Subject: In-line solvent filter for our liquid chromatographs

Hello,

Debris from pump seals keeps reaching the injection valves and columns of our instruments. We need an in-line solvent filter with a replaceable 2 µm frit insert, to hang in the steel tubing between pump and injector. We expect to take 10,000 a year.

It joins 1/16 in (1.59 mm) tube at both ends with our standard 10-32 UNF coned fittings: 40° included cone, 1.65 mm tube pilot, ferrules 3 mm or longer, tube standing 2.3 mm out of the ferrule. The tubing is its only support, so please stay under 35 mm long and 50 g.

Our pumps run up to 350 bar. The solvents are water, methanol, acetonitrile and ethanol, at 4 to 60 °C. At 1 mL/min the filter may delay a solvent change by 3 s at most.

Laboratory staff will change the insert themselves, with the two 5/8 in open-ended wrenches in our service kit. Closing the filter should take no more than 30 N on a 150 mm wrench. Some people will pull much harder, and 10 N m must not ruin the parts that are kept. Those parts should last at least 50 changes.

We are aiming at a factory cost of about €20 for the complete filter and under €5 for a spare insert. The spare matters more to us, because laboratories buy it again and again.

Regards,
Instrument purchasing

**Design reasoning**

**What the filter has to survive**

The pump gives 350 bar. I design for 420 bar (42 MPa), a fifth more. There are three load cases: closing by wrench, full pressure with a clogged frit, and a forced 10 N m. The hold-up limit is 50 µL, since 3 s at 1 mL/min is 50 µL.

**What is thrown away, and what is kept**

1. **Two screwed housings clamp a small insert.** With the frit fixed in one of the housings there would be one seal fewer, but each spare would need a port and a main thread. The insert weighs about 1 g and has no thread. The €5 spare decides this.

2. **The frit sits in a carrier, and the nut never bears on it.** A bare 4 mm disc clamped on a 0.5 mm rim would see 1,700 N / 5.5 mm² = 309 MPa on porous metal, with the nut turning on it. Here the nut's nose has a 4.4 mm bore, so it passes round the 4 mm frit.

**Sealing a face that turns**

3. **A PEEK ring seals the inlet.** The nut turns on this face under load, and steel on steel would gall. The ring is 5.82 mm outside, 3.94 mm inside and 1 mm long, in a pocket 0.85 mm deep, so it stands 0.15 mm proud and the nose slides on PEEK alone, unless it is forced. It also grips the frit's rim with 0.06 mm of interference, which closes the way round the frit.

4. **The closing torque is 3.5 N m.** With a torque factor of 0.16 to 0.25, the preload is 3.5 / (factor × 0.0127 m) = 1.1 to 1.7 kN. The nose bears on the ring between 4.4 and 5.82 mm, or 11.4 mm². That gives about 100 to 150 MPa, more than twice the liquid's pressure.

**Sealing a face that stays still**

5. **A steel edge in a steel cone seals the outlet.** A second polymer ring would add a piece to every spare. A flat boss end would have 8.4 mm² and see only 131 MPa at 1.1 kN, too little to bed annealed 316L. Instead the boss ends in a 4 mm edge, loaded at 1,100 to 1,700 N / 12.6 mm = 88 to 135 N/mm. The seat is a 100° cone and the boss's chamfer makes 90°, so only the edge touches.

6. **The spare is the soft side.** The carrier is annealed 316L, 180 HV at most. The housings are strain-hardened 316L with a yield of 515 MPa or more. The edge should yield and the seat should last.

7. **Pressure helps this seal.** The inlet pressure acts over at least the 4.4 mm bore and the outlet pressure over 4 mm, so the difference pushes the insert into its seat.

**Keeping the force on the insert**

8. **The housing thread is 1/2-20 UNF.** It lets the 9 mm flange through and leaves 1.44 mm of wall at the 13 mm relief under the flats. Its lead angle of about 2° holds by friction. 3.3 turns engage.

9. **The head never lands.** 3.76 mm stays open beneath it, so the closing torque reaches the seals.

10. **Steel stops wait for the heavy hand.** The closed nose stands 0.11 mm from the carrier's rim. The boss's end stands 0.15 mm from the body's floor, and the flange 0.15 mm from its shoulder. If the nut is forced far enough, these faces meet and shield ring and frit. The nose then turns on steel and may gall, but outside the band that seals.

11. **The flange is 9 mm wide, for a thick rim.** At 7.2 mm the rim round the pocket would be 0.7 mm thick. As a free ring at 420 bar it would see 42 × 5.8 / 1.4 = 174 MPa, about the yield of annealed 316L. At 9 mm the rim is 1.6 mm thick, and its two cut sides beside the 0.85 mm deep pocket have 2.3 mm². That gives 42 × 5.8 × 0.85 / 2.3 = 90 MPa. The added width stands 0.2 mm back from the rim's 6.9 mm face, so it gives a forced nut no extra leverage to turn the insert.

**Getting the liquid through without storing it**

12. **The frit is 4 × 1 mm and rests on a ledge.** A 3 mm collecting cone leaves 56% of its face open. Fully clogged at 420 bar, it bears on the ledge with 528 N / 5.5 mm² = 96 MPa. It also bends over the cone; whether porous metal bears both must be worked out from the frit maker's strength figures before release, and the cone must narrow if it doesn't. Pressure pushes it onto the ledge, so the press fit carries no working load.

13. **The passages are 0.5 mm in diameter and short.** They run about 1.6 mm in the nut and 0.7 mm in the body. The nut's 1.8 mm deep nose bore shortens its fine drilling, but it holds 31 of the filter's 43 µL.

14. **The insert finds its own place.** A funnel from 10.8 to 9.3 mm leads the flange into its guide, and a recess with 0.05 mm clearance a side centres the boss.

**Making 10,000 a year**

- **Inlet nut and outlet body:** turned from 5/8 in hexagon bar. The bar's flats serve the wrenches as drawn, and both pieces share one port and its tools, which serves the €20 aim. Castings would still need every thread and seal cut. Each main thread is cut in one holding with its sealing face, so that they run true. Both pieces are electropolished, which smooths their outsides. The ferrule cones and passages lie too deep for it, and must leave the tools smooth and free of burrs.
- **Frit carrier:** turned from round bar, parted off, then held in a collet for the pocket; passivated. The sealing edge must stay crisp.
- **Seal ring:** turned from PEEK rod in one holding, so that its faces are parallel.
- **Frit:** bought as a 2 µm disc, graded by bubble point to ISO 4003. It is never machined, because cutting smears its pores shut.

**Putting it together**

1. Wash and dry all finished pieces.
2. Press the ring into the carrier, then the frit into the ring, both down to the pocket's floor. Bubble test the insert.
3. Drop the insert into the upright body, boss first.
4. Screw in the nut and close it to 3.5 N m.
5. Pressure test, dry, cap the ports and bag.

**Check against the brief**

| Target | Verdict |
|---|---|
| 2 µm filtration | To be tested on each insert; the frit is bought to that grade |
| 10-32 fittings, 1/16 in tube | Met: 5.2 mm of thread, 40° cone, 1.65 mm pilot. With the tube 2.3 mm out, a 3 mm ferrule ends 10.1 − 2.3 − 3 = 4.8 mm deep, within the thread |
| Under 35 mm | Met: 28.8 mm |
| Under 50 g | Met: 43 g |
| 350 bar | Housings met: 1.7 kN preload plus 1.1 kN from 420 bar gives 33 MPa at the body's relief, against a yield of 515 MPa. Insert's rim: 90 MPa from the liquid at 420 bar, about half its yield; the squeezed PEEK adds to that. Insert and seals still to be tested |
| Solvents | Met: all wetted pieces are 316L or PEEK, with no glue or plating |
| 4 to 60 °C | Materials suit it; sealing to be tested |
| 3 s delay at 1 mL/min | Met: 43 µL, or 2.6 s |
| 5/8 in wrenches | Met: 15.875 mm flats on both housings |
| 30 N on a 150 mm wrench | Met for the chosen torque: 3.5 / 0.15 = 23 N. That it seals there is to be tested |
| 10 N m forced | Thread and walls met: up to 4.9 kN gives 58 MPa on the flanks and at the relief, also far below yield. Seat and nose to be tested; the seat also needs the insert kept from turning |
| 50 changes | To be tested, also for galling of the steel threads |
| €20 and €5 | Not costed, and to be settled by quotes before release; bar stock, shared ports and the small threadless insert serve them |

**Weak spots**

- The squeezed PEEK adds to the 90 MPa in the carrier's rim, by an amount I haven't worked out, and the pocket's floor supports one side only. That sum is due before release, and flange and guide must widen if the rim would yield. The rim comes first in the pressure test.

- The outlet edge must not turn with the nut. Its cone acts at an effective radius of 2 / sin 50° = 2.6 mm, and the ring at about the same. The margin therefore rests on PEEK having the lower friction, and needs testing. A forced nose rubs steel on steel at about 3.2 mm, so the insert may then turn and score the seat that is kept. This stays open: the flange needs a key against turning, which isn't in the model yet.
- The nose bore is the first place to save volume. The filter holds too much for use after the injector.
- An insert dropped 1 mm or more off centre may lodge tilted. With the body upright, the nut should right it. If trials show otherwise, the funnel's mouth must grow beyond 10.8 mm.
- Hydrochloric acid must be kept out, as it attacks 316L.

design.py (build123d, millimetres) builds the pieces and their assembly, and ends with product, the parts list, where each made piece names the folder of its shop programs. Its other words: bodies: what moves as one, the first standing still; joins: how the copies of a body hold; joints: a tree, each at 0 in the pose drawn; after: joints that move first; holds_by: the pair that keeps a setting, or hand, or load; stops: copies that meet at the end of a range; order: each copy with the way it comes from, and how far; show: about six seconds of the product at work; stands: false if it is held, hung or bolted down; comes_out: pulls right out; part_of: the larger machine; yearly: how many are made in a year; spec: the ratings, loads, sizes and flows of such a product; tolerances: datums, sizes and fits that matter, by piece.

FILE: design.py
from math import cos, radians, tan

from build123d import *


# The filter hangs between pump and injector. It meets solvent and no sample, so what it holds only delays a gradient.

# Hexagon bar of both housings, for 5/8 in wrenches
HEX_FLATS = 15.875
HEX_CORNERS = HEX_FLATS / cos(radians(30))
HEX_FACE_D = 15.7
HEX_CHAMFER_ANGLE = 30
HEX_CHAMFER = (HEX_CORNERS - HEX_FACE_D) / 2 * tan(radians(HEX_CHAMFER_ANGLE))

THREAD_D = 12.7
THREAD_PITCH = 1.27

# Tube port: the standard 10-32 UNF coned port for a 1/16 in tube that stands 2.3 out of its ferrule (Parker, Upchurch)
PORT_D = 4.83
PORT_PITCH = 0.794
PORT_THREAD_L = 5.2
PORT_DRILL_D = 4.1
PORT_DRILL_L = 6.4  # the tap's lead ends here
CONE_D = 2.7  # leaves a ferrule of 3 mm its 3/4 turn of swaging
CONE_ANGLE = 40  # included, within 1 degree, Ra 0.8
PILOT_D = 1.65
CONE_END = PORT_DRILL_L + (CONE_D - PILOT_D) / 2 / tan(radians(CONE_ANGLE / 2))
PORT_L = 10.1  # to the floor that the tube butts on
PASSAGE_D = 0.5

# Inlet nut
HEAD_L = 4.7
SHANK_L = 9.5
NUT_L = HEAD_L + SHANK_L
SHANK_FILLET = 0.3  # the tool leaves no sharp root
NUT_THREAD_L = 7.4
NOSE_D = 10.9
NOSE_CHAMFER = 1.1
NOSE_BORE_D = 4.4
NOSE_BORE_L = 1.8
DRILL_POINT = 140  # the cones that spread and gather the flow
POINT_SLOPE = 1 / tan(radians(DRILL_POINT / 2))

# Frit carrier
FLANGE_D = 9  # leaves 1.6 round the pocket, against the liquid's pressure
FLANGE_L = 2
FLANGE_CHAMFER = 0.15
LAND_D = 6.9  # all that a forced nut can reach
LAND_L = 0.2
BOSS_D = 4.7
BOSS_L = 1.4
BOSS_CHAMFER = 0.35
BOSS_BORE_D = 2.3
BOSS_BORE_L = 1
CARRIER_L = FLANGE_L + BOSS_L
SEAL_D = BOSS_D - 2 * BOSS_CHAMFER  # the edge of the boss's end is the outlet seal
POCKET_D = 5.8
POCKET_L = 0.85
POCKET_MOUTH_D = 6
POCKET_LEAD_ANGLE = 30
POCKET_LEAD = (POCKET_MOUTH_D - POCKET_D) / 2 / tan(radians(POCKET_LEAD_ANGLE))
COLLECTOR_D = 3
THROAT_D = 0.8

# Frit, and the PEEK ring that seals its rim and the inlet; the ring stands proud, so that the nut turns on PEEK alone
FRIT_D = 4
FRIT_L = 1
RING_D = POCKET_D + 0.02
RING_BORE_D = FRIT_D - 0.06  # 1.5% tight
RING_CHAMFER = 0.1
RING_SQUEEZE = 0.04

# Outlet body; depths are from its mouth
BODY_L = 20.3
MOUTH_CHAMFER = 0.15
WEB_L = 0.8  # behind the tube
STOP_GAP = 0.15  # under boss and flange; they land here if the nut is forced
FLOOR_DEPTH = BODY_L - PORT_L - WEB_L
SEAL_DEPTH = FLOOR_DEPTH - STOP_GAP
SHOULDER_DEPTH = FLOOR_DEPTH - BOSS_L
SEAT_ANGLE = 100  # included, Ra 0.4; wider than the boss's chamfer, so that only its edge bears
SEAT_SLOPE = 1 / tan(radians(SEAT_ANGLE / 2))
FLOOR_D = SEAL_D - 2 * STOP_GAP / SEAT_SLOPE
SPOT_D = 0.8  # at the mouth of the passage
SPOT_ANGLE = 120
SPOT_L = SPOT_D / 2 / tan(radians(SPOT_ANGLE / 2))
RECESS_D = BOSS_D + 0.1
RECESS_DEPTH = SEAL_DEPTH - (RECESS_D - SEAL_D) / 2 * SEAT_SLOPE
LEAD_IN = 0.4  # into the recess
GUIDE_D = FLANGE_D + 0.3
GUIDE_L = 1.2  # reaches past the insert's centre of mass
FUNNEL_D = 10.8
FUNNEL_L = 0.6
BORE_L = SHOULDER_DEPTH - GUIDE_L - FUNNEL_L
RELIEF_D = 13
RELIEF_L = 1.85
BODY_THREAD_L = BORE_L - RELIEF_L
NEST = [(FUNNEL_D, BORE_L), (GUIDE_D, BORE_L + FUNNEL_L), (GUIDE_D, SHOULDER_DEPTH), (RECESS_D + 2 * LEAD_IN, SHOULDER_DEPTH),
        (RECESS_D, SHOULDER_DEPTH + LEAD_IN), (RECESS_D, RECESS_DEPTH), (FLOOR_D, FLOOR_DEPTH)]


def section(*points):
    """Half of a round feature, from (diameter, z) points."""
    with BuildSketch(Plane.XZ) as half:
        Polygon(*[(d / 2, z) for d, z in points], align=None)
    return half.sketch


def bore_section(d, top, depth, lead_in):
    """Flat-bottomed bore with a 45 degree lead-in."""
    return section((0, top), (d + 2 * lead_in, top), (d, top - lead_in), (d, top - depth), (0, top - depth))


def drilled_section(d, top, depth):
    """Hole that ends in the drill's point."""
    return section((0, top), (d, top), (d, top - depth), (0, top - depth - d / 2 * POINT_SLOPE))


def port_section():
    """Thread, room for the tap, ferrule cone and tube pilot, from the face at z = 0."""
    return section((0, 0), (PORT_D, 0), (PORT_D, PORT_THREAD_L), (PORT_DRILL_D, PORT_THREAD_L),
                   (PORT_DRILL_D, PORT_DRILL_L), (CONE_D, PORT_DRILL_L), (PILOT_D, CONE_END),
                   (PILOT_D, PORT_L), (0, PORT_L))


def hexagon(length):
    """Hexagon bar, chamfered at both ends."""
    with BuildPart() as bar:
        with BuildSketch():
            RegularPolygon(HEX_CORNERS / 2, 6)
        extrude(amount=length)
        revolve(section((0, 0), (HEX_FACE_D, 0), (HEX_CORNERS, HEX_CHAMFER), (HEX_CORNERS, length - HEX_CHAMFER),
                        (HEX_FACE_D, length), (0, length)), Axis.Z, mode=Mode.INTERSECT)
    return bar.part


def make_inlet_nut():
    with BuildPart() as nut:
        add(hexagon(HEAD_L))
        # Threaded shank; its flat nose seals on the PEEK ring
        with BuildSketch(Plane.XY.offset(HEAD_L)):
            Circle(THREAD_D / 2)
        extrude(amount=SHANK_L)
        shank_ends = nut.edges().filter_by(GeomType.CIRCLE).sort_by(SortBy.RADIUS)[:2]
        fillet(shank_ends.sort_by(Axis.Z)[0], SHANK_FILLET)
        revolve(section((NOSE_D, NUT_L), (THREAD_D, NUT_L), (THREAD_D, NUT_L - NOSE_CHAMFER)), Axis.Z, mode=Mode.SUBTRACT)
        # Bore that spreads the flow over the frit
        revolve(drilled_section(NOSE_BORE_D, NUT_L, NOSE_BORE_L), Axis.Z, mode=Mode.SUBTRACT)
        # Inlet port and passage
        revolve(port_section(), Axis.Z, mode=Mode.SUBTRACT)
        Hole(PASSAGE_D / 2)
    return nut.part


def make_outlet_body():
    with BuildPart() as body:
        add(hexagon(BODY_L))
        # Female thread and its relief
        revolve(bore_section(THREAD_D, BODY_L, BORE_L, MOUTH_CHAMFER), Axis.Z, mode=Mode.SUBTRACT)
        with BuildSketch(Plane.XY.offset(BODY_L - BORE_L)):
            Circle(RELIEF_D / 2)
        extrude(amount=RELIEF_L, mode=Mode.SUBTRACT)
        # Nest of the insert: funnel, guide for the flange, recess for the boss and the conical seat
        nest = [(0, BORE_L), *NEST, (SPOT_D, FLOOR_DEPTH), (0, FLOOR_DEPTH + SPOT_L)]
        revolve(section(*[(d, BODY_L - depth) for d, depth in nest]), Axis.Z, mode=Mode.SUBTRACT)
        # Outlet port and passage
        revolve(port_section(), Axis.Z, mode=Mode.SUBTRACT)
        Hole(PASSAGE_D / 2)
    return body.part


def make_frit_carrier():
    with BuildPart() as carrier:
        # Flange, set back from the nut's nose
        with BuildSketch(Plane.XY.offset(LAND_L)):
            Circle(FLANGE_D / 2)
        extrude(amount=FLANGE_L - LAND_L)
        chamfer(carrier.edges().filter_by(GeomType.CIRCLE), FLANGE_CHAMFER)
        # Land round the pocket, where a forced nut stops
        with BuildSketch():
            Circle(LAND_D / 2)
        extrude(amount=LAND_L)
        # Hollow boss
        with BuildSketch(Plane.XY.offset(FLANGE_L)):
            Circle(BOSS_D / 2)
        extrude(amount=BOSS_L)
        chamfer(carrier.edges().sort_by(Axis.Z)[-1], BOSS_CHAMFER)
        revolve(drilled_section(BOSS_BORE_D, CARRIER_L, BOSS_BORE_L), Axis.Z, mode=Mode.SUBTRACT)
        # Pocket for ring and frit, a ledge that carries the frit, and the cone and throat that drain it
        revolve(section((0, 0), (POCKET_MOUTH_D, 0), (POCKET_D, POCKET_LEAD), (POCKET_D, POCKET_L), (COLLECTOR_D, POCKET_L),
                        (0, POCKET_L + COLLECTOR_D / 2 * POINT_SLOPE)), Axis.Z, mode=Mode.SUBTRACT)
        Hole(THROAT_D / 2)
    return carrier.part


def make_seal_ring():
    with BuildPart() as ring:
        with BuildSketch():
            Circle(RING_D / 2)
            Circle(RING_BORE_D / 2, mode=Mode.SUBTRACT)
        extrude(amount=FRIT_L)
        # Lead-ins, for the frit and into the pocket
        inlet_side, pocket_side = ring.edges().filter_by(GeomType.CIRCLE).group_by(Axis.Z)
        chamfer([inlet_side.sort_by(SortBy.RADIUS)[0], pocket_side.sort_by(SortBy.RADIUS)[-1]], RING_CHAMFER)
    return ring.part


def make_frit():
    with BuildPart() as frit:
        # Porous 316L; its pores are left out
        with BuildSketch():
            Circle(FRIT_D / 2)
        extrude(amount=FRIT_L)
    return frit.part


AXIS_Z = HEX_CORNERS / 2
CARRIER_X = SEAL_DEPTH - CARRIER_L
FRIT_X = CARRIER_X + POCKET_L - FRIT_L
NOSE_X = FRIT_X + RING_SQUEEZE
INLET_X = NOSE_X - NUT_L
NUT_FREE = 360 * NOSE_X / THREAD_PITCH  # the nose leaves the mouth
NUT_AWAY = 6120
INSERT_OUT = 15.2

if __name__ == "__main__":
    assembly = Compound(children=[
        Location((BODY_L, 0, AXIS_Z), (0, -90, 0)) * make_outlet_body(),  # Outlet body-1
        Location((CARRIER_X, 0, AXIS_Z), (0, 90, 0)) * make_frit_carrier(),  # Frit carrier-1
        Location((FRIT_X, 0, AXIS_Z), (0, 90, 0)) * make_seal_ring(),  # Seal ring-1
        Location((FRIT_X, 0, AXIS_Z), (0, 90, 0)) * make_frit(),  # Frit-1
        Location((INLET_X, 0, AXIS_Z), (0, 90, 0)) * make_inlet_nut(),  # Inlet nut-1
    ])

BAR = 420
HOLD_UP = 43  # microlitres from tube to tube, 31 of them in the nut's nose bore
# The ring is ten times as springy as the steel round it: pressure hardly unloads it, and drives it into its corner
CLOSING_TORQUE = 3500  # N mm: 1.1 to 1.7 kN, which squeezes the ring and beds the boss's edge in its seat
FORCED_TORQUE = 10000  # N mm: the nose lands on the carrier's rim, which shields ring and frit
STEEL = {"material": "stainless steel 316L", "finish": "stainless steel"}
# The throw-away carrier is softer than the housings, so that its edge yields and their seat doesn't
HARD_STEEL = {**STEEL, "temper": "strain-hardened, ASTM A276 condition S, yield 515 MPa or more"}
SOFT_STEEL = {**STEEL, "temper": "annealed, 180 HV at most"}
PORT_FACES = [{"at": [PILOT_D / 2, 0, (CONE_END + PORT_L) / 2], "position": 0.05},
              {"at": [(PILOT_D + PASSAGE_D) / 4, 0, PORT_L], "place": 0.05}]
PORT_THREAD = {"male": False, "d": PORT_D, "pitch": PORT_PITCH, "from": [0, 0, 0], "to": [0, 0, PORT_THREAD_L]}
ON_NUT = {"joint": "nut", "grip": "Inlet nut-1", "at": [INLET_X + HEAD_L / 2, -HEX_FLATS / 2, AXIS_Z], "hold": "Outlet body-1",
          "by": [["Inlet nut-1", "Seal ring-1"], ["Inlet nut-1", "Outlet body-1"]], "source": "worked"}
ON_INSERT = {"joint": "insert", "grip": "Frit carrier-1", "at": [CARRIER_X + FLANGE_L / 4, -FLANGE_D / 2, AXIS_Z],
             "hold": "Outlet body-1", "by": [["Frit carrier-1", "Outlet body-1"], "film of solvent"], "source": "worked"}
ON_PORT = {"mate": "10-32 fitting", "hold": "Inlet nut-1", "by": ["steel ferrule in its cone"], "source": "worked"}

product = {
    "name": "In-line HPLC solvent filter with 2 micron frit insert",
    "yearly": 10000,
    "pieces": {
        "Outlet body": {"folder": "outlet_body", **HARD_STEEL, "threads": [
            PORT_THREAD,
            {"male": False, "d": THREAD_D, "pitch": THREAD_PITCH, "from": [0, 0, BODY_L], "to": [0, 0, BODY_L - BODY_THREAD_L]}]},
        "Inlet nut": {"folder": "inlet_nut", **HARD_STEEL, "threads": [
            PORT_THREAD,
            {"male": True, "d": THREAD_D, "pitch": THREAD_PITCH, "from": [0, 0, NUT_L], "to": [0, 0, NUT_L - NUT_THREAD_L]}]},
        "Frit carrier": {"folder": "frit_carrier", **SOFT_STEEL},
        "Seal ring": {"folder": "seal_ring", "material": "PEEK", "finish": "#b9a98e plastic"},
        "Frit": {"bought": f"porous 316L HPLC frit disc {FRIT_D} x {FRIT_L}, 2 micron grade by bubble point (ISO 4003)",
                 "material": "sintered stainless steel", "finish": "stainless steel", "grams": 0.07},
    },
    "bodies": {"body": ["Outlet body-1"], "nut": ["Inlet nut-1"], "insert": ["Frit carrier-1", "Seal ring-1", "Frit-1"]},
    "joins": [["Seal ring-1", "Frit carrier-1", "press"], ["Frit-1", "Seal ring-1", "press"]],
    "joints": [
        {"name": "nut", "type": "screw", "on": "body", "moves": "nut", "at": [0, 0, AXIS_Z], "axis": [-1, 0, 0],
         "pitch": THREAD_PITCH, "range": [0, NUT_AWAY], "comes_out": True, "holds_by": ["Inlet nut-1", "Seal ring-1"]},
        {"name": "insert", "type": "slide", "on": "body", "moves": "insert", "at": [CARRIER_X, 0, AXIS_Z], "axis": [-1, 0, 0],
         "range": [0, INSERT_OUT], "after": {"nut": NUT_AWAY}, "comes_out": True},
    ],
    "stops": [{"joint": "nut", "at": 0, "between": ["Inlet nut-1", "Seal ring-1"]},
              {"joint": "insert", "at": 0, "between": ["Frit carrier-1", "Outlet body-1"]}],
    "order": [
        {"put": ["Outlet body-1"]},
        {"group": "insert", "steps": [{"put": ["Frit carrier-1"]}, {"put": ["Seal ring-1"], "from": [-1, 0, 0], "travel": 3},
                                      {"put": ["Frit-1"], "from": [-1, 0, 0], "travel": 3}]},
        {"put": ["@insert"], "from": [-1, 0, 0], "travel": INSERT_OUT},
        {"put": ["Inlet nut-1"], "from": [-1, 0, 0], "travel": 26},  # screwed in from the mouth on
    ],
    "show": [{"move": {"nut": NUT_AWAY}, "seconds": 1.8}, {"move": {"insert": INSERT_OUT}, "seconds": 0.8},
             {"move": {"insert": INSERT_OUT}, "seconds": 1.5},
             {"move": {"insert": 0}, "seconds": 0.7}, {"move": {"nut": 0}, "seconds": 1.7}],
    "stands": False,  # it hangs in the tubing
    "part_of": "liquid chromatograph",
    "tolerances": {  # sealing faces, the insert's fits, and the sizes that keep its stops out of the clamp
        "Inlet nut": {"general": "ISO 2768-fH", "features": [
            *PORT_FACES, {"at": [(NOSE_BORE_D + RING_D) / 4, 0, NUT_L], "place": 0.05, "ra": 0.4}]},
        "Outlet body": {"general": "ISO 2768-fH", "features": [
            *PORT_FACES, {"at": [RECESS_D / 2, 0, BODY_L - (SHOULDER_DEPTH + LEAD_IN + RECESS_DEPTH) / 2], "size": "H9"},
            {"at": [(GUIDE_D + RECESS_D) / 4, 0, BODY_L - SHOULDER_DEPTH], "place": 0.03},
            {"at": [BOSS_BORE_D / 2, 0, BODY_L - FLOOR_DEPTH], "place": 0.03}]},
        "Frit carrier": {"general": "ISO 2768-fH", "features": [
            {"at": [POCKET_D / 2, 0, POCKET_L / 2], "size": "H7"},
            {"at": [(FRIT_D + POCKET_D) / 4, 0, POCKET_L], "place": 0.02, "ra": 0.4},
            {"at": [(FLANGE_D + BOSS_D) / 4, 0, FLANGE_L], "place": 0.03},
            {"at": [BOSS_D / 2, 0, FLANGE_L + BOSS_L / 2], "size": "h9"},
            {"at": [(SEAL_D + BOSS_BORE_D) / 4, 0, CARRIER_L], "place": 0.03, "ra": 0.4}]},
        "Seal ring": {"general": "ISO 2768-fH", "features": [
            {"at": [RING_D / 2, 0, FRIT_L / 2], "size": [0, 0.02]}, {"at": [RING_BORE_D / 2, 0, FRIT_L / 2], "size": [-0.02, 0]},
            {"at": [(NOSE_BORE_D + RING_D) / 4, 0, 0], "place": 0.02, "ra": 0.8}]},
    },
    "spec": {
        "size": [BODY_L - INLET_X, HEX_FLATS, HEX_CORNERS], "grams": 43, "bar": BAR, "microlitres": HOLD_UP, "range_c": [4, 60],
        "mates": [["Inlet nut-1", "10-32 port"], ["Outlet body-1", "10-32 port"]],
        "wetted": ["Inlet nut-1", "Seal ring-1", "Frit-1", "Frit carrier-1", "Outlet body-1"],
        "meets": ["water", "methanol", "acetonitrile", "ethanol"],
        # The solvent passes through the frit's pores, and the frit is drawn solid
        "flows": [{"of": "solvent", "bar": BAR, "in": [INLET_X + 1, 0, AXIS_Z], "out": [BODY_L - 1, 0, AXIS_Z], "bore": PASSAGE_D}],
        "loads": [{"in": "Outlet body-1", "bar": BAR}, {"in": "Inlet nut-1", "bar": BAR},
                  {"joint": "nut", "newton_metres": FORCED_TORQUE / 1000}],
        "acts": [
            {"act": "loosen tube screw by wrench", **ON_PORT, "from": 0, "to": 2160,
             "curve": [[0, 0], [3, 1500], [45, 100], [90, 10], [2160, 10]]},
            {"act": "lift", "mate": "bench", "grip": "Outlet body-1", "at": [BODY_L / 2, -HEX_FLATS / 2, AXIS_Z],
             "from": 0, "to": 50, "curve": [[0, 0.4], [50, 0.4]], "source": "worked"},
            {"act": "open housing by wrench", **ON_NUT, "from": 0, "to": NUT_FREE,
             "curve": [[0, 0.75 * CLOSING_TORQUE], [10, 0.3 * CLOSING_TORQUE], [20, 20], [NUT_FREE, 10]]},
            {"act": "take out old insert with tweezers", **ON_INSERT, "from": 0, "to": INSERT_OUT, "curve": [[0, 0.05], [1.5, 0.01], [INSERT_OUT, 0.01]]},
            {"act": "seat new insert", **ON_INSERT, "from": INSERT_OUT, "to": 0, "curve": [[INSERT_OUT, 0.01], [1.5, 0.01], [0, 0.05]]},
            {"act": "close housing by wrench", **ON_NUT, "from": NUT_FREE, "to": 0,
             "curve": [[NUT_FREE, 10], [20, 20], [10, 0.55 * CLOSING_TORQUE], [0, CLOSING_TORQUE]]},
            {"act": "tighten tube screw by wrench", **ON_PORT, "from": 2160, "to": 0,
             "curve": [[2160, 10], [120, 10], [90, 300], [0, 2000]]},
        ],
    },
}
